We sell small programmable robots to schools and hobbyists, and pupils now steer them from a keypad.
We want a motion-sensing control glove, worn on the right hand, so that the hand itself steers the robot.

1. Volume: 3,000 a year.
2. It reads the bend of each of the five fingers separately, from an open hand to a fist (0 to 85° at the knuckle), and the tilt of the hand.
3. One size fits all: palm girth up to 230 mm, about 90 mm from wrist to knuckles, knuckles 20 to 22 mm apart, fingers up to 22 mm thick where a ring sits.
4. A finger needs no more than 5 N to work it, and the reading goes back by itself when the hand opens.
5. Mass with batteries: 270 g at most.
6. Height above the back of the hand: 60 mm at most, not counting the hand.
7. Six hours on one set of throwaway cells of a common shop size. Nothing in it may need charging. It must also run from, and be programmed through, a USB-C lead.
8. It talks to the robot by Bluetooth across a classroom, 8 m.
9. It counts as an electric toy (IEC 62115): the cells can't be reached without a tool.
10. It survives a fall of 1 m onto a classroom floor.
11. We are a sheet-cutting and kit-assembly shop. We can take on one small injection mould and no more, and assembly is by hand with ordinary tools.

The designer's answer:

**What the finger asks for**

The hard part is five separate finger readings on hands that differ. A cloth glove with bend-sensing strips is the obvious answer. But over a finger of 11 mm radius the skin lengthens by 11 × 1.48 = 16 mm in an 85° bend, so each strip has to slide, and a cloth glove comes in sizes. I choose a rigid frame strapped to the back of the hand, with a linkage that each finger pulls by a loop.

A single lever from frame to finger doesn't work. My knuckle pivot stands 46.5 mm above the finger's own joint and 5 mm ahead of it. A loop worn 25 mm along the finger is then 39 mm from the pivot with the hand open and 71 mm away at 85°, so one stiff lever would have to slide 32 mm. Each linkage therefore has three pieces: a lever on the frame, a link hanging from its apex, and a short carrier that holds the loop. Link and carrier together reach 34 + 16 = 50 mm, which is what the bent finger needs. The thumb sits lower, so its link is 56 mm. An extension spring folds the link back against the deck's edge.

**Where the sensors go**

A potentiometer on each knuckle pivot would be the most direct. But the fork, lever and screw take 17.2 mm across, of 19.8 mm between middle and ring finger. A sensor body 5.5 mm thick doesn't fit beside them, and every one would need its own wires. I solder all five potentiometers upright on the main board and bring the motion back by a rod with a ball joint at each end. No wire then runs to a finger.

The lever's ball is 10 mm from its pivot and the crank's 9.8 mm from the sensor shaft, so the ratio is near 1:1. The lever swings 76° between stops on the deck. For the index that turns the sensor 80° of its 300° track, so the deck stops the motion and not the potentiometer. At the fist the index crank is still 31° off the line of its rod, clear of dead centre.

The potentiometer drags with up to 5 N·mm. A torsion spring of 0.6 mm stainless wire under each hub is wound 65° at rest. Its rate is about 0.154 N·mm per degree, which gives 10 N·mm with the hand open and 22 at the fist. The 5 N·mm left after drag lifts a linkage of about 11 g.

**The stack on the hand**

Four AAA cells give 6 V. The electronics draw 130 mA on average at 3.3 V, or 0.43 W, and I allow 0.8 W from the cells. Six hours then take 4.8 Wh, and four alkaline AAA cells hold about 5. AA cells would last longer, but each weighs about 11.5 g more, which takes an estimated 240 g to 286 g.

Laid end to end, a 61 mm board and a 48 mm battery holder need 109 mm, and the hand offers 90. So they are stacked: foam pad, base plate, battery, deck, board. Brass standoffs of 15 mm leave 0.5 mm over the 13 mm holder on its 1.5 mm tray. The radio module hangs 3.1 mm under the board on 3 mm spacers, so the deck has a window for it. Its antenna lies at the board's wrist edge.

**Sheet, and one mould**

Ten shapes, 32 pieces in a glove, are flat, and I cut them all from 3 mm black sheet: plate, deck, forks and cranks by laser from acrylic, levers, links and carriers by router from polycarbonate. Moulding them would take many tools. The thickness is settled by the thumb link. If a thumb pushes sideways with 5 N at its loop, 72 mm from the upper pivot, the section through the upper hole sees 5 × 72 = 360 N·mm. That is about 50 MPa in 3 mm sheet and 112 MPa in 2 mm, where polycarbonate yields at around 60 and acrylic breaks at around 70. A pupil can push harder than 5 N, and acrylic breaks into sharp splinters beside the hand. Levers, links and carriers are therefore of polycarbonate, which bends first; it has to be routed, as a laser chars it. A 2 mm cutter rounds the ends of the carrier's slot, so the slot is 9.6 mm long for a loop 8 mm wide. The 1.7 mm pilot holes for the spring screws are too small for that cutter and are drilled.

The one mould goes to the hub, the only solid piece I make that needs shape in depth: a flatted seat below, a recess for the return spring and two driving dogs on top. It is ABS and presses onto the shaft. Tray and pad are die-cut from ABS sheet and EVA foam. Straps and loops are hot-cut tape.

Sheet must not be clamped at a pivot that has to turn. The plates run on 3 mm steel shoulders, with the lock nut seated on the shoulder's end. Two plates and two 0.8 mm washers take 7.6 of 8 mm. With sheet 5% over thickness, 0.1 mm of play is left.

The worst upward load on a knuckle comes from lifting an open finger. With 5 N up at the apex, 24.8 mm ahead of the pivot, the lever's heel bears on the deck 5.9 mm behind it. The pivot then sees 5 × 30.7 / 5.9 = 26 N upward. I hold the lever in a fork of two plates, each on a tab and an M2 screw from below. Each plate takes about 13 N against 70 N of clamp. A sideways 5 N at the thumb's loop is harder on one plate: in a fist it acts 83 mm below the deck, and the plates stand 8 mm apart, so 5 × 83 / 8 = 52 N lifts it. A rougher push can beat the clamp, so a wider thumb fork has to be worked out. A spring washer, tightened flat, keeps the clamp as the acrylic creeps.

**Cells and lead**

The holder is glued to a tray that slides out toward the wrist. An M3 screw in the base plate passes through the tray's ear, so a key is needed. Backed off five turns it frees the tray and stays in its insert. The wrist strap must be slackened too, which is slower than a lid, but with the board above the cells and the hand below them a lid has no place. The lead stays plugged in: it is gripped on the holder and under the deck, and rolls in a loop between them as the tray travels 58 mm. A fuse on the holder protects it.

I buy the ball links, potentiometers, radio module, holder, standoffs and all screws.

**Putting it together**

The board is soldered first, then return springs and hubs go on. Four long screws through the board line up spacers, deck and standoffs. Base plate and pad follow. The thumb's fork goes on before the fingers, because it stands under the index rod. The linkages are then built from the little finger to the index, and the thumb's comes last. Each crank is wound forward until its rod meets the lever. Battery and straps finish it. Every linkage can be taken off with hand tools.

**Check against the brief**

- One mould, hand assembly: met. The hub is the only moulding we make.
- Volume: not shown. A year takes 32 × 3,000 = 96,000 pieces of 3 mm sheet; the hours for cutting and assembly must be added up.
- Finger bend, 0 to 85°: missed at the start. The link unfolds before the lever moves, so I estimate that the first 10 to 12° aren't read. From there the lever follows to 85°. A loop worn at 30 mm instead of 25 reaches its limit at about 73° and is then drawn back along the finger. Before release the lever must be made longer from pivot to apex, so that it is pulled sooner and swings less for a fist, and the thumb's link shorter, as it hangs slacker. Both lengths have to be worked out for both loop positions, and the longer lever will load fork and return spring more. The model doesn't have these two lengths yet.
- Tilt: met, by an inertial sensor on the board.
- Fit: met on paper. The plate is 89.5 mm long for a hand of about 90, and the finger pivots stand 19.8 to 22 mm apart. The palm strap is 283 mm long. A girth of 230 less the 59 mm between its slots leaves 112 mm for passing pad and plate and for lapping. A finger loop of 107 mm laps by about 30 on a 22 mm finger.
- 5 N at the finger: to be tested. In a fist, return spring and drag come to about 38 N·mm at the lever. The link pulls 18 mm from the pivot there, so that takes about 2 N, and I estimate 0.5 to 3 N for the folding spring. At worst that uses up the 5 N before any joint friction, so this spring's pull must be calculated before release and a softer one drawn if it is near 3 N.
- Return by itself: to be tested. The return spring gives 10 N·mm with the hand open, against 5 of sensor drag and up to 3 from the linkage's weight, which leaves about 2 for friction in the joints. The longer lever will take part of that, so the return spring has to be set anew with it.
- Mass: estimated 240 g against 270, to be weighed.
- Height: met, 54.2 mm from the pad's underside to the crank screws.
- Six hours: to be tested; at the 0.8 W I allow, the sum leaves hardly any room. If the cells run short, the radio must send less often.
- USB-C: met on paper, with 5 V × 0.5 A = 2.5 W against 0.8 and a serial bridge for programming. This supply bypasses the slide switch, so the lead must be pulled to turn the glove off.
- 8 m of radio: to be tested on a hand.
- Cells behind a tool: met by the lock screw; the rest of the standard is to be tested.
- 1 m drop: to be tested, and my main worry. The thumb linkage sticks out furthest, and the fork and deck that hold it are of acrylic, which is brittle. A fall brings 0.24 × 9.81 × 1 = 2.4 J; if they can't take that, they must be redrawn in polycarbonate.

design.py (build123d, millimetres) builds the pieces and their assembly, and ends with product, the parts list, where each made piece names the folder of its shop programs. Part 1 of 2:

FILE: design.py
"""Motion-sensing control glove for the right hand: five finger linkages of black sheet turn five potentiometers.

x runs across the hand to the little finger, y to the fingertips, z up from the back of the hand.
A linkage is drawn in its own side view: u forward and w up from the knuckle pivot, depth from the thumb side of its bracket.
"""
from collections import namedtuple
from math import acos, asin, atan2, copysign, cos, degrees, dist, hypot, radians, sin, sqrt, tan

from build123d import *


# ---- Frame
SHEET = 3  # extruded acrylic and polycarbonate, ordered within 5%
BASE_Z = 47.5
STANDOFF, STANDOFF_AF = 15, 5
SPACER, SPACER_D = 3, 6
BOARD_T = 1.6
BASE_TOP = BASE_Z + SHEET
DECK_Z = BASE_TOP + STANDOFF
DECK_TOP = DECK_Z + SHEET
BOARD_Z = DECK_TOP + SPACER
BOARD_TOP = BOARD_Z + BOARD_T
M2_CLEAR, M25_CLEAR, M3_CLEAR = 2.3, 2.8, 3.2
POST_PLAY = 0.2
POSTS = [(-31.8, -15), (31.8, -15), (-27.5, 22), (18.6, 21.5)]
REAR_Y, REAR_HALF, REAR_R = -35, 33.1, 8.5
TAPER = 7.7
BOARD_FRONT = [(37.6, 20.5, 3), (26, 21, 3), (22, 26, 3), (-29, 26, 3), (-32.6, 22, 3)]
WIDEST_Y, DECK_SHOULDER = 0, (41.5, 20)
BOARD_WAIST_Y = -8  # the board's edge passes the thumb's cheek
WING_HALF, WING_FRONT, WING_REAR, WING_R = 40, -30, -56, 4
NOTCH_HALF, NOTCH_Y = 28.5, -52.5
BASE_FRONT_HALF, BASE_FRONT_Y, BASE_SHOULDER_Y = 31.5, 25.5, 19
NOSE_HALF, NOSE_Y = 12, 33.5  # the plate follows the arc of the knuckles
PAD_T, PAD_HALF, PAD_REAR, PAD_FRONT, PAD_R, PAD_HOLE = 5, 26.5, -50, 31, 8, 7  # foam keeps the screw heads off the hand, and the folded links above the fingers
PAD_WRIST_HALF, PAD_WAIST_Y = 18, -22  # it narrows inside the wrist strap
FRAME_HEAD = (6, 1)

# ---- Linkages
Finger = namedtuple("Finger", "name x y splay pot link anchor fold carrier skew curl")
FINGER_LINK, THUMB_LINK = 34, 56
FINGER_ANCHOR, THUMB_ANCHOR = 28, 50
FINGER_FOLD, THUMB_FOLD = 243, 245  # the way that the folded link points as it lies against the deck
FINGER_CARRIER, FINGER_SKEW = 19, 60  # short, yet the first 10 to 12° of the bend only unfold the link; its foot is skewed to lie on the finger
THUMB_CARRIER = 18
FINGER = (FINGER_LINK, FINGER_ANCHOR, FINGER_FOLD, FINGER_CARRIER, FINGER_SKEW)
FINGERS = [
    Finger("thumb", -51.1, 1.8, 26, (-25.4, -24.3), THUMB_LINK, THUMB_ANCHOR, THUMB_FOLD, THUMB_CARRIER, 0, 10),
    Finger("index", -35.4, 37, 7, (-25.4, 2.1), *FINGER, -20),
    Finger("middle", -13.4, 44.5, 2, (-7.1, 9.7), *FINGER, -25),
    Finger("ring", 6.4, 40.6, 2, (12.6, 5.3), *FINGER, -25),
    Finger("little", 27.3, 32, 3, (30.1, -4), *FINGER, -25),
]
THUMB, INDEX, MIDDLE, RING, LITTLE = FINGERS
BEND = 76  # the lever's swing from stop to stop
UNFOLD = 100  # the link's swing from the deck's edge; near its end the spring bends round the apex screw's head, so it has no dead point
FINGER_JOINT, FINGER_R, LOOP_SEAT = (-5, -11), 11, 25  # the wearer's knuckle, from the pivot and the pad; the loop sits where a ring does
PIVOT_H = 9.5
PIVOT_Z = DECK_TOP + PIVOT_H
BRACKET_REAR, BRACKET_FRONT, BRACKET_TOP, BRACKET_R, BRACKET_NOSE_R = -9.5, 8, 3.9, 4.5, 6.5
CHEEK_SHOULDER, CHEEK_TOP_U, CHEEK_R = -5, -2, 3.5  # with the bracket, the cheek makes a fork round the lever
TAB_U, TAB_W, TAB_PLAY = -7, 4, (0.3, 0.2)  # play across and along the tab
NUT_AF, SQUARE_NUT_T, NUT_LAND, NUT_POCKET, SCREW_SLOT = 4, 1.2, 3, (4.2, 2), 2.1  # the pocket's flanks keep the nut from turning
NUT_RELIEF_R, NUT_RELIEF_PITCH, NUT_RELIEF_RISE = 0.5, 4.7, 0.2
BRACKET_SCREW, BRACKET_SCREW_U, SPRING_WASHER = 8, -0.5, (4.5, 0.5)  # each screw is tightened until its washer is flat, at about 70 N
DECK_MARGIN, DECK_LAND, DECK_STEP, BAY_PLAY = 5, 8.2, 1.5, 0.6
THUMB_TONGUE, THUMB_CORNER_U = 0.3, 5.5  # the deck's corner gives way to the thumb's straight spring
APEX, APEX_R = (24.8, 9.2), 4
BALL_AT, BALL_CORNER_R = (-3.7, 9.3), 3
HEEL_R = 0.8
HEEL = (BALL_AT[0] - BALL_CORNER_R + HEEL_R, HEEL_R - PIVOT_H)
STEP_NOTCH_R = 1.2
LEVER_ANCHOR = (12.5, 9.2)
ANCHOR_PILOT = 1.7
LINK_END_R = 3.7
CARRIER_R, CARRIER_HALF, CARRIER_CORNER, CARRIER_SHOULDER = 4.5, 7, 3, 100
LOOP_FROM_END, LOOP_SLOT, LOOP_SLOT_R = 4.5, (9.6, 2.2), 1  # routed with a 2 mm cutter
LOOP_BAR = LOOP_FROM_END - LOOP_SLOT[1] / 2
PIVOT_D, PIVOT_HOLE, PIVOT_THREAD = 3, 3.2, 3.8  # the nut seats on the screw's shoulder and leaves the plates free
PIVOT_SHOULDER, KNUCKLE_SHOULDER = 8, 12
PIVOT_HEAD_D, PIVOT_HEAD_H, PIVOT_HEAD_RIM = 5.3, 1.4, 1.1
WASHER_D, WASHER_T, END_PLAY = 5.5, 0.8, 0.1  # the play lies on each face of each washer
LOCK_NUT_AF, LOCK_NUT_H, LOCK_NUT_STEEL = 4, 2.8, 1.7
WASHER_ROOM = WASHER_T + 2 * END_PLAY
FAR_DEPTH = SHEET + WASHER_ROOM
NUT_DEPTH = FAR_DEPTH + SHEET
CHEEK_DEPTH = NUT_DEPTH + WASHER_ROOM
FORK = (SHEET / 2, CHEEK_DEPTH + SHEET / 2)
LEVER_ANCHOR_LENGTH, LINK_ANCHOR_LENGTH, ANCHOR_SHANK = 12, 8, 3
LEVER_ANCHOR_TIP, LINK_ANCHOR_TIP = NUT_DEPTH + 1.5, SHEET + 0.6  # the cutting tips stand out of the plates
SPRING_D, SPRING_WIRE, ANCHOR_D = 3.5, 0.4, 2
SPRING_DEPTHS = (-1.7, -2.5)  # each loop lies on its screw's plain shank

# ---- Rods, cranks and hubs
ROD = 36
BALL_D, BALL_SEAT, BALL_TAIL, COLLAR_D, BALL_FOOT_D, BALL_BORE = 4.8, 3.2, 2.2, 3.2, 4.6, 2.1  # the M2 ball link of model cars, with a stand-off ball
SOCKET_D = 4.86
EYE_D, EYE_T = 6.5, 2.4
SHANK_D, NECK_W, NECK_FROM, NECK_TO = 4, 2.2, 4.5, 11.5
HEXAGON_AF, HEXAGON_LENGTH = 4.1, 4
STUD, STUD_PILOT, STUD_HOLE = 10, 1.65, 6
CRANK, CRANK_R, CRANK_TIP_R = 9.8, 5, 2.7
KEY_W, KEY_H, KEY_FROM, KEY_TO, KEY_PLAY = 1.6, 2, 1.35, 2.45, 0.3
HUB_Z, HUB_H = 7.8, 11.5
HUB_TOP_D, HUB_FOOT_D, SKIRT_D, SKIRT_H, SKIRT_SLOPE = 11.2, 11.6, 14.4, 2, 1.3
HUB_RECESS_D, HUB_RECESS, HUB_PILOT, HUB_CORING = 10.4, 2.2, 2.1, (5.2, 8.4, 3.5)
DRAFT = 0.55
SHAFT_D, SHAFT_FLAT, SHAFT_FLAT_Z, SHAFT_TOP = 6, 4.5, 8, 14  # the flat faces the pins at the middle of the track
SEAT_PLAY, RIB_D, RIB_GRIP = 0.1, 0.8, 0.12  # three ribs are crushed as the hub goes on
CRANK_Z = BOARD_TOP + HUB_Z + HUB_H
CRANK_BALL_Z = CRANK_Z - BALL_SEAT

RETURN_WIRE, RETURN_R, RETURN_PITCH, RETURN_TURNS, RETURN_KNEE = 0.6, 4, 0.65, 5, 0.9
RETURN_PRELOAD = 65  # the hub is pressed on so many degrees behind its rest, and wound forward to meet the rod
RETURN_FOOT, RETURN_LEG = (6.8, 215), 2  # the foot stands in the board, at a radius and an angle from the crank
RETURN_BOARD_HOLE, RETURN_HUB_HOLE = 0.8, (1.1, 2.8)

# ---- Parts on the board
POT_BODY, POT_PIN_X, POT_PIN_PITCH, POT_TAB_Y = (10.5, 9.4, 5.5), -7, 2.5, 4.4  # the hole pattern of upright 9 mm potentiometers (PTV09A)
USB_AT, SOCKET_AT, SWITCH_AT = (31.6, -23.8), (-12.1, -29.7), (-2.7, -27.6)
SWITCH_BODY, SWITCH_TRAVEL, SWITCH_PIN_PITCH, KNOB = (5.6, 11, 5), 3, 3, 2.8
RADIO_AT, RADIO, RADIO_CAN, RADIO_CAN_Y = (11, -22.2), (18, 25.5, 0.8), (15.8, 17.6, 2.3), 3
CAPACITOR_AT = (-24, -11.2)
BUTTONS = [(5.5 + 4.7 * k, -23) for k in range(3)]
LEAD_HOLE, TAB_HOLE, LEAD_LENGTH = 1, 2.2, 3
USB_LEGS = [(x, y, length) for x, length in ((-3.13, 1.7), (1.05, 1.2)) for y in (-4.32, 4.32)]
USB_PEGS = [(-2.6, -2.89), (-2.6, 2.89)]

# ---- Battery: the holder is glued on a tray under the deck. To change the cells, a key backs the lock screw off and the tray
# is drawn out under the slackened wrist strap; the lead stays plugged in
HOLDER, HOLDER_AT, HOLDER_FLOOR = (53, 48, 13), (0, -6.5), 1.6
CELL_D, CELL_LENGTH, CELL_PITCH = 10.3, 44.3, 11.6
TRAY_T, TRAY_HALF, TRAY_REAR, TRAY_FRONT, TRAY_TRAVEL = 1.5, 28.6, -36, 23, 58
FORK_W, FORK_LEAD = 6.2, 1.5  # the fork takes a front standoff, whichever way its corners stand
PULL_W, PULL_Y, PULL_HOLE = 17, -49, (0, -40.5, 10)
LOCK_AT, LOCK_HOLE, LOCK_EAR = (0, 22), 3.6, 7  # the lock screw stands in a brass insert of the base plate and passes through the tray's ear
LOCK_LENGTH, LOCK_TURNS, INSERT_D = 5, 5, 4  # backed off so many turns, it frees the tray and stays in its insert
HOLDER_Z = BASE_TOP + TRAY_T

# ---- The battery's lead is gripped on the holder and under the deck; between the two it rolls in a loop beside the holder
CORE_D, CORE_PITCH, LEAD_BEND = 1.1, 1.2, 5.5
HOLDER_SIDE = HOLDER_AT[0] - HOLDER[0] / 2
LEAD_X, LEAD_LOW, LEAD_HIGH = HOLDER_SIDE - 0.7, HOLDER_Z + 2.4, DECK_Z - 1.8
LUG_Y, LUG, CLIP_Y, CLIP = -21, (1.2, 2.5, 1.6), 6, (1.9, 3, 4)
FUSE_Y, FUSE_Z, FUSE = -11, HOLDER_Z + 5, (1.4, 12, 3.6)
TIE_AT, TIE_HOLE = (-30, -25), 3.2
LEAD_RISE = (-33.9, -34.2)  # here it climbs the deck's corner

# ---- Straps: the middle line of each, as corners (x, z, radius) over the base plate's top
TAPE_T, TAPE_W = 1.5, 18
STRAP_SLOT = (19.4, 2.5)
FOLD_R, LAP_GAP = 2.5, 0.02
LAYER = TAPE_T + LAP_GAP
WRIST_Y, WRIST_SLOT_X = -44.2, 34.5
WRIST_ARCH, WRIST_UNDER = 10.3, -11.7  # the strap crosses the plate from slot to slot and closes on itself, so it pulls on the plate's middle
WRIST_INNER, WRIST_LAP, WRIST_FOLD = WRIST_UNDER + LAYER, WRIST_UNDER - LAYER, WING_HALF + 0.8
WRIST_PATH = [(16, WRIST_INNER, 0), (-23, WRIST_INNER, 16), (-WRIST_SLOT_X, -3.6, FOLD_R), (-WRIST_SLOT_X, 0.2, FOLD_R),
              (-23, WRIST_ARCH, 12), (23, WRIST_ARCH, 18), (WRIST_SLOT_X, 0.2, FOLD_R), (WRIST_SLOT_X, -3.6, FOLD_R), (21, WRIST_UNDER, 20), (-26, WRIST_UNDER, 20), (-43.5, -7.5, 7), (-45.5, 7.5, 9),
              (-33, 15.5, 24), (-4, 21, 70), (23, 15, 45), (WRIST_FOLD, 4.5, 7), (WRIST_FOLD, -6.5, 6), (23, WRIST_LAP, 27), (-18, WRIST_LAP, 0)]
KEEPER, KEEPER_WALL, KEEPER_LIP, KEEPER_LAYERS = (16, 22), 1.2, 1.5, 3
PALM_Y, PALM_SLOT_X, PALM_HALF = 1, 29.6, 37.4
PALM_UNDER, PALM_BULGE = -35, 11  # the strap goes round a hand of 230 girth with 30 of lap at each end
PALM_LAP, PALM_TAIL, PALM_FOLD = PALM_UNDER - LAYER, PALM_UNDER - 2 * LAYER, PALM_HALF + 0.9
PALM_PATH = [(12, PALM_LAP, 0), (-11, PALM_LAP, 14), (-42, -3, 5), (-40.5, PALM_BULGE, 4), (-PALM_SLOT_X, PALM_BULGE, 3.5), (-PALM_SLOT_X, -8, 8), (-10, PALM_UNDER, 14),
             (20, PALM_UNDER, 14), (PALM_SLOT_X, -12, 12), (PALM_SLOT_X, 1.9, FOLD_R), (PALM_FOLD, 1.9, FOLD_R), (PALM_FOLD, -4, FOLD_R),
             (PALM_SLOT_X + 1.7, -7.5, 3), (PALM_SLOT_X + 1.7, -12.5, 13), (22, PALM_TAIL, 16), (-5, PALM_TAIL, 0)]
LOOP_T, LOOP_W, LOOP_SHOULDER_R = 1.2, 8, 11
FINGER_LOOP = (16, 26, 2.7)  # let out round a finger of 22 it still laps by 30
THUMB_LOOP = (26.5, 27, 12)
THUMB_LOOP_SWING = 18

UP = (Align.CENTER, Align.CENTER, Align.MIN)
DOWN = (Align.CENTER, Align.CENTER, Align.MAX)


# ---- Geometry helpers
def polar(r, angle, about=(0, 0)):
    return about[0] + r * cos(radians(angle)), about[1] + r * sin(radians(angle))


def heading(a, b):
    return degrees(atan2(b[1] - a[1], b[0] - a[0]))


def round_corner(before, corner, after):
    """Start, middle and end of the arc that rounds a corner (x, y, radius), and the angle turned."""
    come, go, r = heading(before, corner), heading(corner, after), corner[2]
    turn = (go - come + 180) % 360 - 180
    leg, side = r * abs(tan(radians(turn / 2))), 90 if turn > 0 else -90
    start = polar(-leg, come, corner)
    return start, polar(-r, come + side + turn / 2, polar(r, come + side, start)), polar(leg, go, corner), turn


def outline(corners):
    """A face from corners (x, y, radius)."""
    arcs = [round_corner(corners[k - 1], c, corners[(k + 1) % len(corners)]) for k, c in enumerate(corners)]
    with BuildSketch() as face:
        with BuildLine():
            for k, (start, middle, end, _) in enumerate(arcs):
                Line(arcs[k - 1][2], start)
                if corners[k][2]:
                    ThreePointArc(start, middle, end)
        make_face()
    return face.sketch


def tangent_side(a, b):
    """Direction in which the outer tangent from circle a to circle b (x, y, radius) faces, going anticlockwise."""
    return heading(a, b) - degrees(acos((a[2] - b[2]) / dist(a[:2], b[:2])))


def belt(circles):
    """A face drawn tight round circles (x, y, radius), listed anticlockwise."""
    sides = [tangent_side(c, circles[(k + 1) % len(circles)]) for k, c in enumerate(circles)]
    with BuildSketch() as face:
        with BuildLine():
            for k, c in enumerate(circles):
                after, sweep = circles[(k + 1) % len(circles)], (sides[k] - sides[k - 1]) % 360
                CenterArc(c[:2], c[2], sides[k - 1], sweep)
                Line(polar(c[2], sides[k], c), polar(after[2], sides[k], after))
        make_face()
    return face.sketch


def loop_path(size):
    """An empty loop of that width, height and top radius, hanging from the origin; its ends lap under the finger and up both sides."""
    (half, height, top), layer = (size[0] / 2, *size[1:]), LOOP_T + LAP_GAP
    peak, low = top * (sqrt(2) - 1), half - 0.05 - layer / 2
    end = peak - half - LOOP_SHOULDER_R / 2
    return [(layer - half, end, 0), (layer - half, -height, low), (half, -height, low), (half, peak - half, LOOP_SHOULDER_R), (0, peak, top), (-half, peak - half, LOOP_SHOULDER_R),
            (-half, -height - layer, low + layer), (half + layer, -height - layer, low + layer), (half + layer, end, 0)]


def side_half(y):
    return REAR_HALF + (y - REAR_Y) * tan(radians(TAPER))


# ---- Where the links stand
def knuckle(f):
    return Pos(f.x, f.y, PIVOT_Z) * Rot(0, 0, f.splay) * Plane.YZ.location


def spot(f, at, depth):
    """A point of a linkage's side view, in the product."""
    return (knuckle(f) * Pos(*at, depth)).position


def plan(f, depth, u, r=0):
    p = spot(f, (u, 0), depth)
    return p.X, p.Y, r


def across(f):
    return Vector(*polar(1, f.splay), 0)


def link_point(f, along):
    return polar(along, f.fold, APEX)


def fold_stop(f):
    """How far forward the deck reaches: the folded link lies against its lower edge."""
    facing = tangent_side((*APEX, APEX_R), (*link_point(f, f.link), LINK_END_R))
    u, w = polar(APEX_R, facing, APEX)
    return u + (w + PIVOT_H + SHEET) * tan(radians(facing))


def swung(point, bend):
    return polar(hypot(*point), heading((0, 0), point) - bend)


def corner_angle(a, b, opposite):
    return degrees(acos((a**2 + b**2 - opposite**2) / (2 * a * b)))


def loop_bar(f):
    """The middle of the bar that the loop hangs on, from the carrier's pivot."""
    return polar(LOOP_FROM_END - LOOP_BAR / 2, -f.skew, (f.carrier - LOOP_FROM_END, 0))


def worn(f, bend):
    """The turn of lever, link and carrier on a finger that is bent so far. The spring keeps the carrier in line with the knuckle pivot, until it lies on the finger."""
    joint = FINGER_JOINT[0], BASE_Z - PAD_T - PIVOT_Z + FINGER_JOINT[1] + FINGER_LINK - f.link
    loop, reach = polar(FINGER_R + LOOP_BAR / 2, 90 - bend, polar(LOOP_SEAT, -bend, joint)), hypot(*loop_bar(f))
    lying = -bend - degrees(asin((CARRIER_R - LOOP_BAR / 2) / reach))
    tip = polar(-reach, min(heading((0, 0), loop), lying), loop)
    lever = max(0, heading((0, 0), APEX) - heading((0, 0), tip) - corner_angle(hypot(*APEX), hypot(*tip), f.link))
    apex = swung(APEX, lever)
    way = heading(apex, tip) % 360 if lever else heading(apex, loop) % 360 - corner_angle(f.link, dist(apex, loop), reach)
    pull = heading(polar(f.link, way, apex), loop) % 360 - heading((0, 0), loop_bar(f))
    return lever, way + lever - f.fold, way - pull - f.curl


def lever_ball(f, bend=0):
    return spot(f, swung(BALL_AT, bend), FAR_DEPTH - BALL_SEAT)


def crank_angle(f, bend=0):
    """Where the rod puts the crank at that bend of the knuckle."""
    ball = tuple(lever_ball(f, bend))
    rod, span = sqrt(ROD**2 - (ball[2] - CRANK_BALL_Z) ** 2), dist(f.pot, ball[:2])
    return heading(f.pot, ball) + corner_angle(span, CRANK, rod)


def crank_ball(f):
    return Vector(*polar(CRANK, crank_angle(f), f.pot), CRANK_BALL_Z)


def spring_ends(f):
    return spot(f, LEVER_ANCHOR, SPRING_DEPTHS[0]), spot(f, link_point(f, f.anchor), SPRING_DEPTHS[1])


def spring_length(f):
    """Fitted length over the middle of the wire, with both loops round their screws."""
    top, bottom = spring_ends(f)
    return round((top - bottom).length + ANCHOR_D + SPRING_WIRE, 1)


def return_coil():
    """The angle at which the return spring's coil starts, its height there and its rise; it runs clockwise to the crank's side."""
    start = RETURN_FOOT[1] - degrees(acos(RETURN_R / RETURN_FOOT[0]))
    return start, POT_BODY[2] + RETURN_WIRE / 2, RETURN_PITCH * (RETURN_TURNS + start / 360)


def return_tips():
    """The ends of the return spring's foot, in the board, and of its upper leg, in the hub."""
    _, low, rise = return_coil()
    return (*polar(*RETURN_FOOT), -BOARD_T), (RETURN_R, -RETURN_KNEE, low + rise + RETURN_KNEE + RETURN_LEG)


def return_hole(f):
    """The board's hole for the spring's foot, from the potentiometer's axis; the foot bears on one side of it."""
    turn = crank_angle(f)
    return polar((RETURN_BOARD_HOLE - RETURN_WIRE) / 2, turn + RETURN_FOOT[1] + 90, polar(RETURN_FOOT[0], turn + RETURN_FOOT[1]))


# ---- Sheet pieces: levers, links and carriers are routed from polycarbonate, the others laser-cut from acrylic
def make_base_plate():
    right = [(NOTCH_HALF, NOTCH_Y, 1.5), (NOTCH_HALF + 3, WING_REAR, 2), (WING_HALF, WING_REAR, WING_R), (WING_HALF, WING_FRONT, WING_R), (side_half(WING_FRONT) + 0.5, WING_FRONT, 1.5),
             (PALM_HALF, PALM_Y - TAPE_W / 2 - 2, 10), (PALM_HALF, BASE_SHOULDER_Y, 8), (BASE_FRONT_HALF, BASE_FRONT_Y, 4), (NOSE_HALF, NOSE_Y, 20)]
    with BuildPart() as plate:
        with BuildSketch():
            add(outline(right + [(-x, y, r) for x, y, r in reversed(right)]))
            for x, y in ((WRIST_SLOT_X, WRIST_Y), (PALM_SLOT_X, PALM_Y)):
                with Locations((-x, y), (x, y)):
                    SlotOverall(*STRAP_SLOT, rotation=90, mode=Mode.SUBTRACT)
            with Locations(*POSTS):
                Circle((M3_CLEAR + POST_PLAY) / 2, mode=Mode.SUBTRACT)
            with Locations(LOCK_AT):
                Circle(INSERT_D / 2, mode=Mode.SUBTRACT)
        extrude(amount=SHEET)
    return plate.part


def deck_corners():
    """At each finger the lever swings down in a narrow bay; bracket and cheek stand beside it, and the link folds against the edge."""
    def bay(f):
        near, far = FAR_DEPTH - BAY_PLAY, NUT_DEPTH + BAY_PLAY
        return [plan(f, far, DECK_LAND, 0.3), plan(f, far, DECK_STEP, 0.5), plan(f, near, DECK_STEP, 0.5), plan(f, near, fold_stop(f), 0.3)]

    reach, beside = fold_stop(INDEX), CHEEK_DEPTH + SHEET + 1
    foot = Axis(plan(INDEX, 0, DECK_LAND), across(INDEX)).intersect(Plane(plan(MIDDLE, -DECK_MARGIN, 0), z_dir=across(MIDDLE)))
    return [(-REAR_HALF, REAR_Y, REAR_R), (REAR_HALF, REAR_Y, REAR_R), (side_half(WIDEST_Y), WIDEST_Y, 20), (*DECK_SHOULDER, 20), plan(LITTLE, 14.5, DECK_LAND, 3),
            *bay(LITTLE), plan(LITTLE, -8.5, reach, 1.5), plan(RING, beside, DECK_LAND, 1),
            *bay(RING), plan(RING, -6, reach, 3), plan(MIDDLE, beside, DECK_LAND, 1),
            *bay(MIDDLE), plan(MIDDLE, -DECK_MARGIN, reach, 2), (foot.X, foot.Y, 1.5),
            *bay(INDEX), plan(INDEX, -DECK_MARGIN + 0.5, reach, 3), plan(INDEX, -DECK_MARGIN + 1, -17, 4),  # the thumb's ear has a wide neck
            *bay(THUMB), plan(THUMB, THUMB_TONGUE, fold_stop(THUMB), 0.3), plan(THUMB, THUMB_TONGUE, THUMB_CORNER_U, 1), plan(THUMB, -4, THUMB_CORNER_U, 3),
            plan(THUMB, -5, -13, 4), plan(THUMB, 1.5, -13, 3), (-side_half(-3), -3, 2)]


def make_deck():
    with BuildPart() as deck:
        with BuildSketch():
            add(outline(deck_corners()))
            with Locations(*POSTS):
                Circle((M3_CLEAR + POST_PLAY) / 2, mode=Mode.SUBTRACT)
            with Locations(RADIO_AT), Locations((0, RADIO_CAN_Y)):
                RectangleRounded(RADIO_CAN[0] + 3, RADIO_CAN[1] + 3, 2, mode=Mode.SUBTRACT)  # room for the radio module's can
            with Locations(TIE_AT):
                Circle(TIE_HOLE / 2, mode=Mode.SUBTRACT)
            for f in FINGERS:
                with Locations(*[plan(f, depth, TAB_U)[:2] for depth in FORK]):
                    Rectangle(SHEET + TAB_PLAY[0], TAB_W + TAB_PLAY[1], rotation=f.splay, mode=Mode.SUBTRACT)
                with Locations(*[plan(f, depth, BRACKET_SCREW_U)[:2] for depth in FORK]):
                    Circle(M2_CLEAR / 2, mode=Mode.SUBTRACT)
        extrude(amount=SHEET)
    return deck.part


def fork_plate(rear):
    """A plate of the knuckle's fork; rear: its corners from the top to the heel. It stands on a tab and on a screw from below, whose square nut lies in a T-slot."""
    half, floor = NUT_POCKET[0] / 2, NUT_LAND - PIVOT_H
    pocket = [(-half, 0, 0), (half, 0, 0), (half, NUT_POCKET[1], NUT_RELIEF_R), (-half, NUT_POCKET[1], NUT_RELIEF_R)]
    with BuildPart() as plate:
        with BuildSketch():
            add(outline([(BRACKET_REAR, -PIVOT_H, 0), (BRACKET_FRONT, -PIVOT_H, 0), (BRACKET_FRONT, BRACKET_TOP, BRACKET_NOSE_R), *rear]))
            with Locations((TAB_U, -PIVOT_H)):
                Rectangle(TAB_W, SHEET - 0.2, align=(Align.CENTER, Align.MAX))
            with Locations((BRACKET_SCREW_U, -PIVOT_H)):
                Rectangle(SCREW_SLOT, NUT_LAND, align=(Align.CENTER, Align.MIN), mode=Mode.SUBTRACT)
            add(outline([(BRACKET_SCREW_U + u, floor + w, r) for u, w, r in pocket]), mode=Mode.SUBTRACT)
            with Locations((BRACKET_SCREW_U, floor + NUT_RELIEF_RISE)), GridLocations(NUT_RELIEF_PITCH, 0, 2, 1):
                Circle(NUT_RELIEF_R, mode=Mode.SUBTRACT)  # round reliefs keep cracks from starting beside the nut
            Circle(PIVOT_HOLE / 2, mode=Mode.SUBTRACT)
        extrude(amount=SHEET)
    return plate.part


def make_knuckle_bracket():
    return fork_plate([(BRACKET_REAR, BRACKET_TOP, BRACKET_R)])


def make_knuckle_cheek():
    return fork_plate([(CHEEK_TOP_U, BRACKET_TOP, CHEEK_R), (BRACKET_REAR, CHEEK_SHOULDER, CHEEK_R)])


def make_lever():
    with BuildPart() as lever:
        with BuildSketch():
            add(belt([(*HEEL, HEEL_R), (*APEX, APEX_R), (*BALL_AT, BALL_CORNER_R)]))
            with Locations(swung((DECK_STEP, STEP_NOTCH_R - PIVOT_H), -BEND)):  # at the fist the floor of this notch meets the end of the deck's bay
                RectangleRounded(2 * SHEET, 2 * SHEET, STEP_NOTCH_R, rotation=BEND, align=(Align.MAX, Align.MAX), mode=Mode.SUBTRACT)
            with Locations((0, 0), APEX):
                Circle(PIVOT_HOLE / 2, mode=Mode.SUBTRACT)
            with Locations(BALL_AT):
                Circle(M2_CLEAR / 2, mode=Mode.SUBTRACT)
            with Locations(LEVER_ANCHOR):
                Circle(ANCHOR_PILOT / 2, mode=Mode.SUBTRACT)
        extrude(amount=SHEET)
    return lever.part


def link(f):
    with BuildPart() as part:
        with BuildSketch():
            add(belt([(0, 0, APEX_R), (f.link, 0, LINK_END_R)]))
            with Locations((0, 0), (f.link, 0)):
                Circle(PIVOT_HOLE / 2, mode=Mode.SUBTRACT)
            with Locations((f.anchor, 0)):
                Circle(ANCHOR_PILOT / 2, mode=Mode.SUBTRACT)
        extrude(amount=SHEET)
    return part.part


def make_finger_link():
    return link(INDEX)


def make_thumb_link():
    return link(THUMB)


def carrier(f):
    slot = (f.carrier - LOOP_FROM_END, 0)
    foot = polar(LOOP_FROM_END - CARRIER_CORNER, -f.skew, slot)
    corners = [(*polar(CARRIER_HALF - CARRIER_CORNER, way - f.skew, foot), CARRIER_CORNER) for way in (-90, 90)]
    if f.skew:  # a shoulder carries the web round the raised end of the slot
        corners.append((*polar(CARRIER_HALF - CARRIER_CORNER, CARRIER_SHOULDER - f.skew, slot), CARRIER_CORNER))
    with BuildPart() as part:
        with BuildSketch():
            add(belt([(0, 0, CARRIER_R), *corners]))
            Circle(PIVOT_HOLE / 2, mode=Mode.SUBTRACT)
            with Locations(slot):
                RectangleRounded(LOOP_SLOT[1], LOOP_SLOT[0], LOOP_SLOT_R, rotation=-f.skew, mode=Mode.SUBTRACT)
        extrude(amount=SHEET)
    return part.part


def make_loop_carrier():
    return carrier(INDEX)


def make_thumb_carrier():
    return carrier(THUMB)


def make_crank():
    with BuildPart() as crank:
        with BuildSketch():
            add(belt([(0, 0, CRANK_R), (CRANK, 0, CRANK_TIP_R)]))
            Circle(M25_CLEAR / 2, mode=Mode.SUBTRACT)
            Rectangle(2 * KEY_TO + KEY_PLAY, KEY_W + KEY_PLAY, mode=Mode.SUBTRACT)
            with Locations((CRANK, 0)):
                Circle(M2_CLEAR / 2, mode=Mode.SUBTRACT)
        extrude(amount=SHEET)
    return crank.part


# ---- Tray and pad
def tray_corners():
    """The long edges run between the rear standoffs; the fork's floor meets a corner of the front one."""
    fork_x, fork_y = POSTS[3][0], POSTS[3][1] - STANDOFF_AF / sqrt(3)
    right = [(PULL_W / 2, PULL_Y, 7), (PULL_W / 2, TRAY_REAR, 2), (TRAY_HALF, TRAY_REAR, 3)]
    fork = [(FORK_W / 2 + FORK_LEAD, TRAY_FRONT, 0.5), (FORK_W / 2, TRAY_FRONT - FORK_LEAD, 0.5), (FORK_W / 2, fork_y, 0.8)]
    ear = [(LOCK_EAR + 3, TRAY_FRONT, 2), (LOCK_EAR - 2, LOCK_AT[1] + LOCK_EAR, 4)]
    front = [(TRAY_HALF, TRAY_FRONT, 2), *[(fork_x + x, y, r) for x, y, r in fork], *[(fork_x - x, y, r) for x, y, r in reversed(fork)],
             *ear, *[(-x, y, r) for x, y, r in reversed(ear)], (7.5 - TRAY_HALF, TRAY_FRONT, 3), (-TRAY_HALF, HOLDER_AT[1] + HOLDER[1] / 2, 1)]
    return right + front + [(-x, y, r) for x, y, r in reversed(right)]


def make_battery_tray():
    with BuildPart() as tray:
        with BuildSketch():
            add(outline(tray_corners()))
            with Locations(PULL_HOLE[:2]):
                Circle(PULL_HOLE[2] / 2, mode=Mode.SUBTRACT)
            with Locations(LOCK_AT):
                Circle(LOCK_HOLE / 2, mode=Mode.SUBTRACT)
        extrude(amount=TRAY_T)
    return tray.part


def pad_corners():
    """The front corners pass inside the screw heads."""
    (left, left_y), (right, right_y) = POSTS[2:]
    room = PAD_HOLE / 2
    return [(-PAD_HALF, PAD_WAIST_Y, PAD_R), (-PAD_WRIST_HALF, PAD_REAR, PAD_R), (PAD_WRIST_HALF, PAD_REAR, PAD_R), (PAD_HALF, PAD_WAIST_Y, PAD_R),
            (PAD_HALF, right_y - room, 4), (right - room, right_y - room, room - 0.5), (right - room, PAD_FRONT, 4),
            (-NOSE_HALF, PAD_FRONT, 10), (left + room, left_y + room, 3), (left + room, left_y - room, 3), (-PAD_HALF, left_y - 2 * room, 3)]


def make_hand_pad():
    with BuildPart() as pad:
        with BuildSketch():
            add(outline(pad_corners()))
            with Locations(LOCK_AT):
                Circle(PAD_HOLE / 2, mode=Mode.SUBTRACT)
        extrude(amount=PAD_T)
    return pad.part


# ---- Moulded and coiled pieces
def make_hub():
    seat, top = SHAFT_TOP - HUB_Z, Plane.XY.offset(HUB_H)
    with BuildPart() as hub:
        with BuildSketch(Plane.XZ):
            Polygon((HUB_RECESS_D / 2 + 0.1, 0), (SKIRT_D / 2, 0), (SKIRT_D / 2 - 0.05, SKIRT_H), (HUB_FOOT_D / 2, SKIRT_H + SKIRT_SLOPE), (HUB_TOP_D / 2, HUB_H),
                    (0, HUB_H), (0, HUB_RECESS), (HUB_RECESS_D / 2, HUB_RECESS), align=None)
        revolve(axis=Axis.Z)
        with BuildSketch(top), GridLocations(KEY_FROM + KEY_TO, 0, 2, 1):  # two dogs drive the crank
            Rectangle(KEY_TO - KEY_FROM, KEY_W)
        extrude(amount=KEY_H, taper=DRAFT)
        with BuildSketch(top):  # coring round the screw's boss
            Circle(HUB_CORING[1] / 2)
            Circle(HUB_CORING[0] / 2, mode=Mode.SUBTRACT)
            Rectangle(HUB_TOP_D, KEY_W + 0.4, mode=Mode.SUBTRACT)
        extrude(amount=-HUB_CORING[2], taper=2 * DRAFT, mode=Mode.SUBTRACT)
        fillet(hub.edges().filter_by(Plane.XY).filter_by_position(Axis.Z, HUB_H - HUB_CORING[2] - 0.1, HUB_H - 1), 0.5)
        with BuildSketch(Plane.XY.offset(HUB_RECESS)):  # seat for the potentiometer's 6 mm shaft, flatted to 4.5
            Circle(SHAFT_D / 2 + SEAT_PLAY)
            with Locations((SHAFT_FLAT - SHAFT_D / 2, 0)):
                Rectangle(SHAFT_D, SHAFT_D, align=(Align.MIN, Align.CENTER), mode=Mode.SUBTRACT)
        extrude(amount=seat - HUB_RECESS, taper=DRAFT, mode=Mode.SUBTRACT)
        chamfer(hub.faces().filter_by(Plane.XY).sort_by(Axis.Z)[1].inner_wires()[0].edges(), 0.4)
        with Locations((0, 0, HUB_RECESS + 0.5)), PolarLocations((SHAFT_D + RIB_D) / 2 - RIB_GRIP, 3, 110, 210):  # the ribs push the shaft onto its flat
            Cone(0.1, RIB_D / 2, 1, align=UP)
            with Locations((0, 0, 1)):
                Cylinder(RIB_D / 2, seat - HUB_RECESS - 1.4, align=UP)
        hole, deep = RETURN_HUB_HOLE
        with Locations((RETURN_R, -RETURN_KNEE - (hole - RETURN_WIRE) / 2, HUB_RECESS)):  # takes the return spring's upper leg
            Cone(hole / 2, hole / 2 - 0.03, deep, align=UP, mode=Mode.SUBTRACT)
            Cone(hole / 2 + 0.3, hole / 2 - 0.1, 0.4, align=UP, mode=Mode.SUBTRACT)
        with BuildSketch(top):
            Circle(HUB_PILOT / 2)
        extrude(amount=seat - HUB_H, taper=DRAFT, mode=Mode.SUBTRACT)
        with Locations(top):
            Cone(HUB_PILOT / 2 - 0.1, KEY_FROM - 0.05, 0.6, align=DOWN, mode=Mode.SUBTRACT)
    return hub.part


def tube(outer, inner, length):
    with BuildPart() as part:
        Cylinder(outer / 2, length, align=UP)
        Cylinder(inner / 2, length, align=UP, mode=Mode.SUBTRACT)
    return part.part


def spring(length):
    eye = (ANCHOR_D + SPRING_WIRE) / 2
    with BuildPart() as part:
        add(tube(SPRING_D, SPRING_D - 2 * SPRING_WIRE, length))
        with Locations((0, 0, eye), (0, 0, length - eye)):
            Cylinder(ANCHOR_D / 2 + 0.08, 2 * SPRING_D, rotation=(90, 0, 0), mode=Mode.SUBTRACT)
    return part.part


def make_finger_spring():
    return spring(spring_length(INDEX))


def make_thumb_spring():
    return spring(spring_length(THUMB))


def make_return_spring():
    start, low, rise = return_coil()
    foot, wire = polar(*RETURN_FOOT), RETURN_WIRE / 2
    tangent = Vector(*polar(RETURN_R, start)) - Vector(*foot)
    legs = [(Plane((*foot, low), x_dir=tangent, z_dir=tangent.cross(Vector(0, 0, 1))), [(0, -low - BOARD_T), (0, 0), (tangent.length + wire, 0)]),
            (Plane((RETURN_R, -RETURN_KNEE, low + rise), x_dir=(0, 1, 0), z_dir=(1, 0, 0)), [(0, RETURN_KNEE + RETURN_LEG), (0, 0), (RETURN_KNEE + wire, 0)])]
    with BuildPart() as part:
        with Locations((0, 0, low - wire - 0.01)):
            add(tube(2 * RETURN_R + RETURN_WIRE + 0.04, 2 * RETURN_R - RETURN_WIRE - 0.04, rise + RETURN_WIRE + 0.02))
        for plane, corners in legs:
            with BuildLine(plane) as path:
                FilletPolyline(*corners, radius=RETURN_KNEE)
            with BuildSketch(Plane(plane.from_local_coords(corners[0]))):
                Circle(wire)
            sweep(path=path.wire())
    return part.part


# The loops are of ribbed webbing, napped inside, with hooks only on the outer face of the inner end, away from the skin
def tape(path, thickness, width):
    """A tape whose middle line runs through corners (x, y, radius): straight runs, and a sector of a ring at each corner."""
    with BuildPart() as part:
        with BuildSketch():
            last = path[0][:2]
            for k, corner in enumerate(path[1:], 1):
                start, _, end, turn = round_corner(*path[k - 1:k + 2]) if corner[2] else (corner[:2], None, None, 0)
                way = heading(path[k - 1], corner)
                with Locations(last):
                    Rectangle(dist(last, start), thickness, rotation=way, align=(Align.MIN, Align.CENTER))
                if turn:
                    inward = way + copysign(90, turn)
                    with BuildLine():
                        arcs = [CenterArc(polar(corner[2], inward, start), corner[2] + shift, inward + 180, turn) for shift in (-thickness / 2, thickness / 2)]
                        Line(arcs[0] @ 0, arcs[1] @ 0)
                        Line(arcs[0] @ 1, arcs[1] @ 1)
                    make_face()
                last = end
        extrude(amount=width / 2, both=True)
    return part.part


def make_wrist_strap():
    return tape(WRIST_PATH, TAPE_T, TAPE_W)


def make_palm_strap():
    return tape(PALM_PATH, TAPE_T, TAPE_W)


def make_finger_loop():
    return tape(loop_path(FINGER_LOOP), LOOP_T, LOOP_W)


def make_thumb_loop():
    return tape(loop_path(THUMB_LOOP), LOOP_T, LOOP_W)


# ---- The bare board
def board_corners():
    return [(-REAR_HALF, REAR_Y, REAR_R), (REAR_HALF, REAR_Y, REAR_R), (side_half(WIDEST_Y), WIDEST_Y, 20), *BOARD_FRONT, (-side_half(BOARD_WAIST_Y), BOARD_WAIST_Y, 20)]


def make_main_board():
    with BuildPart() as board:
        with BuildSketch():
            add(outline(board_corners()))
            with Locations(*POSTS):
                Circle(M3_CLEAR / 2, mode=Mode.SUBTRACT)
            with Locations(*[f.pot for f in FINGERS]):
                with Locations((POT_PIN_X, 0)), GridLocations(0, POT_PIN_PITCH, 1, 3):
                    Circle(LEAD_HOLE / 2, mode=Mode.SUBTRACT)
                with GridLocations(0, 2 * POT_TAB_Y, 1, 2):
                    Circle(TAB_HOLE / 2, mode=Mode.SUBTRACT)
            for f in FINGERS:
                with Locations(f.pot), Locations(return_hole(f)):
                    Circle(RETURN_BOARD_HOLE / 2, mode=Mode.SUBTRACT)
            with Locations(SWITCH_AT), GridLocations(0, SWITCH_PIN_PITCH, 1, 3):
                Circle(LEAD_HOLE / 2, mode=Mode.SUBTRACT)
            for x, y, length in USB_LEGS:
                with Locations((USB_AT[0] + x, USB_AT[1] + y)):
                    SlotOverall(length, 0.6, mode=Mode.SUBTRACT)
            with Locations(USB_AT), Locations(*USB_PEGS):
                Circle(0.325, mode=Mode.SUBTRACT)
        extrude(amount=BOARD_T)
    return board.part


# ---- Bought parts
def make_rod_end():
    with BuildPart() as end:
        with BuildSketch():
            add(belt([(0, 0, EYE_D / 2), (NECK_TO - 3, 0, NECK_W / 2)]))
        extrude(amount=EYE_T / 2, both=True)
        with BuildSketch():
            Polygon((NECK_FROM, 0), (ROD / 2, 0), (ROD / 2, SHANK_D / 2), (NECK_TO, SHANK_D / 2), (NECK_FROM, EYE_T / 2 - 0.1), align=None)
        revolve(axis=Axis.X)
        with BuildSketch(Plane.YZ.offset(ROD / 2)):  # spanner flats
            RegularPolygon(HEXAGON_AF / 2, 6, major_radius=False)
        extrude(amount=-HEXAGON_LENGTH)
        chamfer(end.faces().sort_by(Axis.X)[-1].outer_wire().edges(), 0.2)
        Sphere(SOCKET_D / 2, mode=Mode.SUBTRACT)
        with Locations(Plane.YZ.offset(ROD / 2)):
            CounterSinkHole(STUD_PILOT / 2, 1.1, STUD_HOLE, 90)
    return end.part


def make_ball():
    with BuildPart() as ball:
        Sphere(BALL_D / 2)
        with Locations((0, 0, BALL_SEAT)):
            Cylinder(COLLAR_D / 2, BALL_SEAT + BALL_TAIL, align=DOWN)
            Cone(COLLAR_D / 2, BALL_FOOT_D / 2, 0.8, align=DOWN)
        Cylinder(BALL_BORE / 2, 2 * BALL_SEAT, mode=Mode.SUBTRACT)
    return ball.part


def make_potentiometer():
    long, wide, high = POT_BODY
    with BuildPart() as pot:
        with BuildSketch():
            RectangleRounded(long, wide - 0.6, 1.5)
        extrude(amount=high)
        with Locations((POT_PIN_X, 0)), GridLocations(0, POT_PIN_PITCH, 1, 3):
            with Locations((0, 0, 3)):
                Box(0.35, 0.8, 3 + LEAD_LENGTH, align=DOWN)
                Box(0.35, 1.3, 3, align=DOWN)
                Box(2.2, 1.3, 0.35, align=(Align.MIN, Align.CENTER, Align.MAX))
        with GridLocations(0, 2 * POT_TAB_Y, 1, 2):
            with Locations((0, 0, high - 0.7)):
                Box(1.6, 0.4, high - 0.7 + LEAD_LENGTH, align=DOWN)
                Box(5.5, 0.7, high - 1.5, align=DOWN)
        with Locations((0, 0, 1)):
            Cylinder(SHAFT_D / 2 + 0.03, high, align=UP, mode=Mode.SUBTRACT)
    return pot.part


def make_potentiometer_shaft():
    with BuildPart() as shaft:
        with Locations((0, 0, 1)):
            Cylinder(SHAFT_D / 2, SHAFT_TOP - 1, align=UP)
        chamfer(shaft.edges().filter_by(GeomType.CIRCLE).sort_by(Axis.Z)[-1], 0.5)
        with Locations((SHAFT_FLAT - SHAFT_D / 2, 0, SHAFT_FLAT_Z)):
            Box(SHAFT_D, SHAFT_D, SHAFT_TOP, align=(Align.MIN, Align.CENTER, Align.MIN), mode=Mode.SUBTRACT)
    return shaft.part


def make_usb_socket():
    long, wide, high = 7.3, 8.94, 3.26  # USB Type-C receptacle, opening 8.34 x 2.56
    with BuildPart() as usb:
        with BuildSketch(Plane.YZ):
            with Locations((0, high / 2)):
                RectangleRounded(wide, high, 1.3)
        extrude(amount=long / 2, both=True)
        with BuildSketch(Plane.YZ.offset(long / 2)):
            with Locations((0, high / 2)):
                RectangleRounded(8.34, 2.56, 1.05)
        extrude(amount=-6.2, mode=Mode.SUBTRACT)
        with Locations((-long / 2, 0, high / 2)):
            Box(5.6, 6.69, 0.7, align=(Align.MIN, Align.CENTER, Align.CENTER))
        with Locations((0.6 - long / 2, 0, high)), GridLocations(0, 4, 1, 2):  # two lugs of the shell are folded down behind the insert
            Box(1.2, 1.4, 0.8, mode=Mode.SUBTRACT)
            with Locations((1.4, 0)):
                Box(0.8, 1.1, 0.3, mode=Mode.SUBTRACT)
        with Locations((0.7 - long / 2, 0, 0)):  # the seam of the rear shield
            Box(0.15, 2 * wide, high - 1.3, align=UP, mode=Mode.SUBTRACT)
            Box(0.15, wide - 2.6, high - 1.3, align=UP)
        for x, y, length in USB_LEGS:
            with Locations((x, y, high / 2)):
                Box(length - 0.5, 0.3, high / 2 + 1, align=DOWN)
    return usb.part

def make_battery_socket():
    with BuildPart() as socket:  # JST PH, two poles at 2.0, side entry
        with Locations((0, 1.6)):
            Box(7.9, 6, 5.5, align=(Align.CENTER, Align.MAX, Align.MIN))
        with Locations((0, -4.4, 1.8)), GridLocations(7.9, 0, 2, 1):  # a ledge runs along the foot of each side
            Box(1, 4.6, 4, align=(Align.CENTER, Align.MIN, Align.MIN), mode=Mode.SUBTRACT)
        with Locations((0, -4.4, 4.3)):  # the roof is cut back at the mouth
            Box(7.9, 0.6, 2, align=(Align.CENTER, Align.MIN, Align.MIN), mode=Mode.SUBTRACT)
        with Locations((0, 1.6)), GridLocations(7.1, 0, 2, 1):
            Box(0.8, 1.6, 3, align=(Align.CENTER, Align.MIN, Align.MIN))
        with Locations((0, 1.6)), GridLocations(2, 0, 2, 1):
            Box(0.5, 2.6, 0.4, align=(Align.CENTER, Align.MIN, Align.MIN))
            Box(0.5, 0.6, 3, align=(Align.CENTER, Align.MIN, Align.MIN))
        with Locations((0, -4.4, 0.9)):
            Box(5.9, 5, 3.8, align=(Align.CENTER, Align.MIN, Align.MIN), mode=Mode.SUBTRACT)
            Box(3, 3, 5, align=(Align.CENTER, Align.MIN, Align.MIN), mode=Mode.SUBTRACT)
    return socket.part


def make_battery_plug():
    with BuildPart() as plug:  # JST PHR-2 housing with its key
        with Locations((0, 0.6, 0.9)):
            Box(5.94, 6, 3.76, align=(Align.CENTER, Align.MAX, Align.MIN))
        with Locations((0, -2, 0.9)):
            Box(2.8, 3.4, 4.3, align=(Align.CENTER, Align.MAX, Align.MIN))
    return plug.part


def make_power_switch():
    wide, long, high = SWITCH_BODY
    with BuildPart() as switch:
        Box(wide, long, high, align=UP)
        fillet(switch.edges().filter_by(Axis.Y).group_by(Axis.Z)[-1], 0.5)
        with Locations((0, 0, high)):
            Box(KNOB + 0.1, KNOB + SWITCH_TRAVEL, 2.5, align=DOWN, mode=Mode.SUBTRACT)
        with BuildSketch(Plane.XY.offset(high)), GridLocations(0, long - 2.6, 1, 2):  # the detent dimples of the cover
            SlotOverall(2.2, 0.7)
        extrude(amount=-0.3, mode=Mode.SUBTRACT)
        with GridLocations(0, long, 1, 2):  # the cover is open at its ends, round the insulating base
            Box(wide - 0.8, 0.5, high - 0.9, align=UP, mode=Mode.SUBTRACT)
        with GridLocations(0, SWITCH_PIN_PITCH, 1, 3):
            Box(0.4, 0.7, LEAD_LENGTH, align=DOWN)
    return switch.part


def make_switch_knob():
    with BuildPart() as knob:
        with Locations((0, 0, SWITCH_BODY[2] - 2.5)):
            Box(KNOB, KNOB, 6.5, align=UP)
        with Locations((0, 0, SWITCH_BODY[2] + 4)), GridLocations(0, 0.9, 1, 3):
            Box(KNOB, 0.35, 0.5, mode=Mode.SUBTRACT)
    return knob.part


def make_button():
    with BuildPart() as button:
        Box(3.5, 6, 1.8, align=UP)
        Box(1, 8, 0.3, align=UP)
        with Locations((0, 0, 1.8)):
            Box(2.7, 3.2, 0.7, align=UP)
            with GridLocations(0, 4.9, 1, 2):  # the cover's two bridges, each staked down in its middle
                Box(3.5, 1.1, 0.2, align=UP)
                Cylinder(0.35, 0.35, align=UP)
    return button.part


def make_radio_module():
    with BuildPart() as module:  # ESP32-WROOM-32E, its antenna toward -y
        Box(*RADIO, align=DOWN)
        with Locations((0, RADIO_CAN_Y, -RADIO[2])):
            Box(*RADIO_CAN, align=DOWN)
        fillet(module.edges().group_by(Axis.Z)[0], 0.3)
    return module.part


def make_capacitor():
    with BuildPart() as capacitor:
        Box(6.6, 6.6, 0.9, align=UP)
        chamfer(capacitor.edges().filter_by(Axis.Z).group_by(Axis.Y)[-1], 1)
        Cylinder(3.15, 5.4, align=UP)
        fillet(capacitor.edges().filter_by(GeomType.CIRCLE).sort_by(Axis.Z)[-1], 0.4)
    return capacitor.part


def make_battery_holder():
    long, wide, high = HOLDER
    with BuildPart() as holder:
        Box(long, wide, high, align=UP)
        fillet(holder.edges().filter_by(Axis.Z), 1.5)
        with Locations((0, 0, HOLDER_FLOOR)), GridLocations(0, CELL_PITCH, 1, 4):
            Box(long - 3, CELL_D + 0.3, CELL_D * 0.78, align=UP, mode=Mode.SUBTRACT)
            Box(long - 3, CELL_D - 0.7, high, align=UP, mode=Mode.SUBTRACT)  # the cell snaps in between these lips
            Box(long - 15, CELL_D + 0.3, high, align=UP, mode=Mode.SUBTRACT)
        for k in range(4):  # each cell lies between a stud and a coil spring
            way = (-1) ** k
            with Locations(Plane((way * (long / 2 - 1.5), (k - 1.5) * CELL_PITCH, HOLDER_FLOOR + CELL_D / 2), z_dir=(-way, 0, 0))):
                Cylinder(2, 0.7, align=UP)
                with Locations((0, 0, 0.7 + CELL_LENGTH)):
                    Cone(2, 3.5, long - 3.7 - CELL_LENGTH, align=UP)
        outward = (Align.MAX, Align.CENTER, Align.CENTER)
        with Locations((-long / 2, -HOLDER_AT[1], -HOLDER_Z)):
            with Locations((0, LUG_Y, FUSE_Z), (0, LUG_Y, LEAD_LOW - CORE_PITCH / 2)):  # a covered solder lug for each pole
                Box(*LUG, align=outward)
            with Locations((0, CLIP_Y, LEAD_LOW)):  # a clip pinches both cores
                Box(*CLIP, align=outward)
                with Locations((LEAD_X - HOLDER_SIDE, 0)):
                    Box(CORE_D, CLIP[1], CORE_D + CORE_PITCH, mode=Mode.SUBTRACT)
    return holder.part


def make_battery_fuse():
    with BuildPart() as fuse:  # a strap PTC in its sleeve
        Box(*FUSE)
        fillet(fuse.edges().filter_by(Axis.Y), 0.4)
    return fuse.part


def make_lead_tie():
    band, wide, barb, play = 1, 2.5, 0.4, 0.05
    with BuildPart() as tie:  # a cable tie with an arrowhead for a 3.2 hole; z = 0 is the face that it seats on
        Cylinder(TIE_HOLE / 2 - 0.1, SHEET + play, align=UP)
        with Locations((0, 0, SHEET + play)):
            Cone(TIE_HOLE / 2 + barb, 0.8, 2, align=UP)
        Box(0.9, 2 * TIE_HOLE, 2 * SHEET, align=UP, mode=Mode.SUBTRACT)
        Box(4.6, 4.6, 0.6, align=DOWN)
        with BuildSketch(Plane.XZ), Locations((0, LEAD_HIGH - DECK_Z)):
            RectangleRounded(CORE_D + 2 * band, 2 * (DECK_Z - LEAD_HIGH), 0.6)
            Rectangle(CORE_D, CORE_D + CORE_PITCH, mode=Mode.SUBTRACT)
        extrude(amount=wide / 2, both=True)
    return tie.part


def make_cell():
    with BuildPart() as cell:
        Cylinder(CELL_D / 2, CELL_LENGTH - 1.2, align=UP)
        chamfer(cell.edges().filter_by(GeomType.CIRCLE), 0.4)
        Cylinder(1.85, CELL_LENGTH, align=UP)
    return cell.part


def make_strap_keeper():
    stack = KEEPER_LAYERS * TAPE_T
    with BuildPart() as keeper:
        with BuildSketch():
            RectangleRounded(*KEEPER, 4)
        extrude(amount=stack / 2 + KEEPER_WALL, both=True)
        fillet(keeper.edges().filter_by(Plane.XY), 0.8)
        Box(KEEPER[0], TAPE_W + 0.2, stack - 0.2, mode=Mode.SUBTRACT)  # its lips pinch the layers
        Box(KEEPER[0], TAPE_W - 2 * KEEPER_LIP, stack, align=UP, mode=Mode.SUBTRACT)
    return keeper.part


def make_insert():
    with BuildPart() as insert:
        Cylinder(INSERT_D / 2, SHEET, align=DOWN)
        Cylinder(1.5, SHEET, align=DOWN, mode=Mode.SUBTRACT)
    return insert.part


def make_standoff():
    with BuildPart() as standoff:
        with BuildSketch():
            RegularPolygon(STANDOFF_AF / 2, 6, major_radius=False)
            Circle(1.5, mode=Mode.SUBTRACT)
        extrude(amount=STANDOFF)
    return standoff.part


def screw(d, length, head_d, head_h, key, cross=False, rim=None):
    """A screw with a domed head and a hexagon socket or cross recess; the head bears on z = 0."""
    rim = rim or 0.3 * head_h
    with BuildPart() as part:
        with BuildSketch(Plane.XZ):
            with BuildLine():
                Polyline((key * 0.7, head_h), (0, head_h), (0, -length), (d * 0.38, -length), (d / 2, d * 0.12 - length), (d / 2, 0), (head_d / 2, 0), (head_d / 2, rim))
                TangentArc((key * 0.7, head_h), (head_d / 2, rim), tangent=(1, -0.15))
            make_face()
        revolve(axis=Axis.Z)
        with BuildSketch(Plane.XY.offset(head_h)):
            if cross:
                with PolarLocations(0, 2, angular_range=180):
                    Rectangle(1.5 * key, 0.4 * key)
            else:
                RegularPolygon(key / 2, 6, major_radius=False)
        extrude(amount=-0.75 * head_h, mode=Mode.SUBTRACT)
    return part.part


def shoulder_screw(shoulder):
    with BuildPart() as part:
        add(screw(2, shoulder + PIVOT_THREAD, PIVOT_HEAD_D, PIVOT_HEAD_H, 1.5, cross=True, rim=PIVOT_HEAD_RIM))
        with BuildSketch(Plane.XZ):
            Polygon((0, 0), (0, -shoulder), (PIVOT_D / 2 - 0.1, -shoulder), (PIVOT_D / 2, 0.3 - shoulder), (PIVOT_D / 2, 0), align=None)
        revolve(axis=Axis.Z)
    return part.part


def make_bracket_screw():
    washer_d, washer_t = SPRING_WASHER
    with BuildPart() as part:
        with Locations((0, 0, washer_t)):
            add(screw(2, BRACKET_SCREW, 3.7, 1.3, 1.3))
        Cylinder(washer_d / 2, washer_t, align=UP)
    return part.part


def make_lock_nut():
    with BuildPart() as nut:
        with BuildSketch():
            RegularPolygon(LOCK_NUT_AF / 2, 6, major_radius=False)
        extrude(amount=LOCK_NUT_STEEL)
        Cylinder(LOCK_NUT_AF / 2 - 0.1, LOCK_NUT_H, align=UP)
        fillet(nut.edges().filter_by(GeomType.CIRCLE).sort_by(Axis.Z)[-1], 0.4)
        Cylinder(1, LOCK_NUT_H, align=UP, mode=Mode.SUBTRACT)
    return nut.part


def make_square_nut():
    with BuildPart() as nut:
        Box(NUT_AF, NUT_AF, SQUARE_NUT_T, align=UP)
        Cylinder(1, SQUARE_NUT_T, align=UP, mode=Mode.SUBTRACT)
    return nut.part


def make_stud():
    with BuildPart() as stud:
        Cylinder(1, STUD)
        chamfer(stud.edges().filter_by(GeomType.CIRCLE), 0.25)
    return stud.part


# ---- Places
def side(f, at, depth, turn=0):
    return knuckle(f) * Pos(*at, depth) * Rot(0, 0, turn)


def pivots(f):
    return [(0, 0), APEX, link_point(f, f.link)]


def washers(f):
    """One under each pivot's head and one between its plates; the knuckle has a third, at the cheek."""
    under, between, at_cheek = (depth - WASHER_ROOM + END_PLAY for depth in (0, FAR_DEPTH, CHEEK_DEPTH))
    return [side(f, (0, 0), at_cheek), *[side(f, p, depth) for p in pivots(f) for depth in (under, between)]]


def nuts(f):
    return [side(f, (0, 0), CHEEK_DEPTH + SHEET), *[side(f, p, NUT_DEPTH) for p in (*pivots(f)[1:], BALL_AT)], on_pot(f, CRANK_BALL_Z - BALL_TAIL) * Pos(CRANK, 0) * Rot(180, 0, 90)]


def on_carrier(f):
    return side(f, pivots(f)[2], FAR_DEPTH, f.fold - f.curl)


def on_loop(f, size, swing=0):
    """The tape hangs on the bar at the carrier's end."""
    r = size[2]
    inner, lean = r - LOOP_T / 2, radians(swing)
    centre = LOOP_SLOT[1] / 2 + sqrt(inner**2 - (SHEET / 2 + r * sin(lean)) ** 2)
    slot = on_carrier(f) * Pos(f.carrier - LOOP_FROM_END, 0) * Rot(0, 0, -f.skew)
    return slot * Plane((centre - r * cos(lean), 0, SHEET / 2), x_dir=(0, 0, 1), z_dir=(0, -1, 0)).location * Rot(0, 0, swing)


def on_pot(f, z):
    return Pos(*f.pot, z) * Rot(0, 0, crank_angle(f))


def on_rod(start, end, bolt):
    along = (end - start).normalized()
    return Plane(start, x_dir=along, z_dir=bolt - along * bolt.dot(along)).location


def on_spring(f):
    top, bottom = spring_ends(f)
    along = (bottom - top).normalized()
    return Plane((top + bottom) / 2, x_dir=across(f).cross(along), z_dir=along).offset(-spring_length(f) / 2).location


def on_cell(k):
    way = (-1) ** k
    x = HOLDER_AT[0] + way * (HOLDER[0] / 2 - 2.2 - CELL_LENGTH)
    return Plane((x, HOLDER_AT[1] + (k - 1.5) * CELL_PITCH, HOLDER_Z + HOLDER_FLOOR + CELL_D / 2), z_dir=(way, 0, 0)).location


if __name__ == "__main__":
    FLIP, UPRIGHT, Z = Rot(180, 0, 0), Rot(90, 0, 0), Vector(0, 0, 1)
    bracket, cheek, lever, finger_link, loop_carrier, crank = make_knuckle_bracket(), make_knuckle_cheek(), make_lever(), make_finger_link(), make_loop_carrier(), make_crank()
    hub, rod_end, ball = make_hub(), make_rod_end(), make_ball()
    finger_spring, return_spring, finger_loop = make_finger_spring(), make_return_spring(), make_finger_loop()
    pot, shaft, button, cell, standoff, stud = make_potentiometer(), make_potentiometer_shaft(), make_button(), make_cell(), make_standoff(), make_stud()
    lock_nut, square_nut = make_lock_nut(), make_square_nut()
    spacer, washer = tube(SPACER_D, M3_CLEAR, SPACER), tube(WASHER_D, PIVOT_HOLE, WASHER_T)
    board_screw, base_screw, lock_screw = (screw(3, length, *FRAME_HEAD, 2) for length in (12, 8, LOCK_LENGTH))
    knuckle_screw, pivot_screw = shoulder_screw(KNUCKLE_SHOULDER), shoulder_screw(PIVOT_SHOULDER)
    ball_screw, bracket_screw, hub_screw = screw(2, 12, 3.7, 1.3, 1.3), make_bracket_screw(), screw(2.5, 8, 5.5, 1.1, 1.5)
    lever_anchor, link_anchor = (screw(ANCHOR_D, length, 3.6, 1.4, 1.3, cross=True) for length in (LEVER_ANCHOR_LENGTH, LINK_ANCHOR_LENGTH))

    assembly = Compound(children=[
        Pos(0, 0, BASE_Z) * make_base_plate(),  # Base plate-1
        Pos(0, 0, BASE_Z - PAD_T) * make_hand_pad(),  # Hand pad-1
        Pos(0, 0, DECK_Z) * make_deck(),  # Deck-1
        *[Pos(*p, BASE_TOP) * Rot(0, 0, 30 * (p == POSTS[3])) * standoff for p in POSTS],  # Standoff
        *[Pos(*p, BASE_Z) * FLIP * base_screw for p in POSTS],  # Base screw
        *[Pos(*p, DECK_TOP) * spacer for p in POSTS],  # Board spacer
        *[Pos(*p, BOARD_TOP) * board_screw for p in POSTS],  # Board screw
        Pos(0, 0, BASE_TOP) * make_battery_tray(),  # Battery tray-1
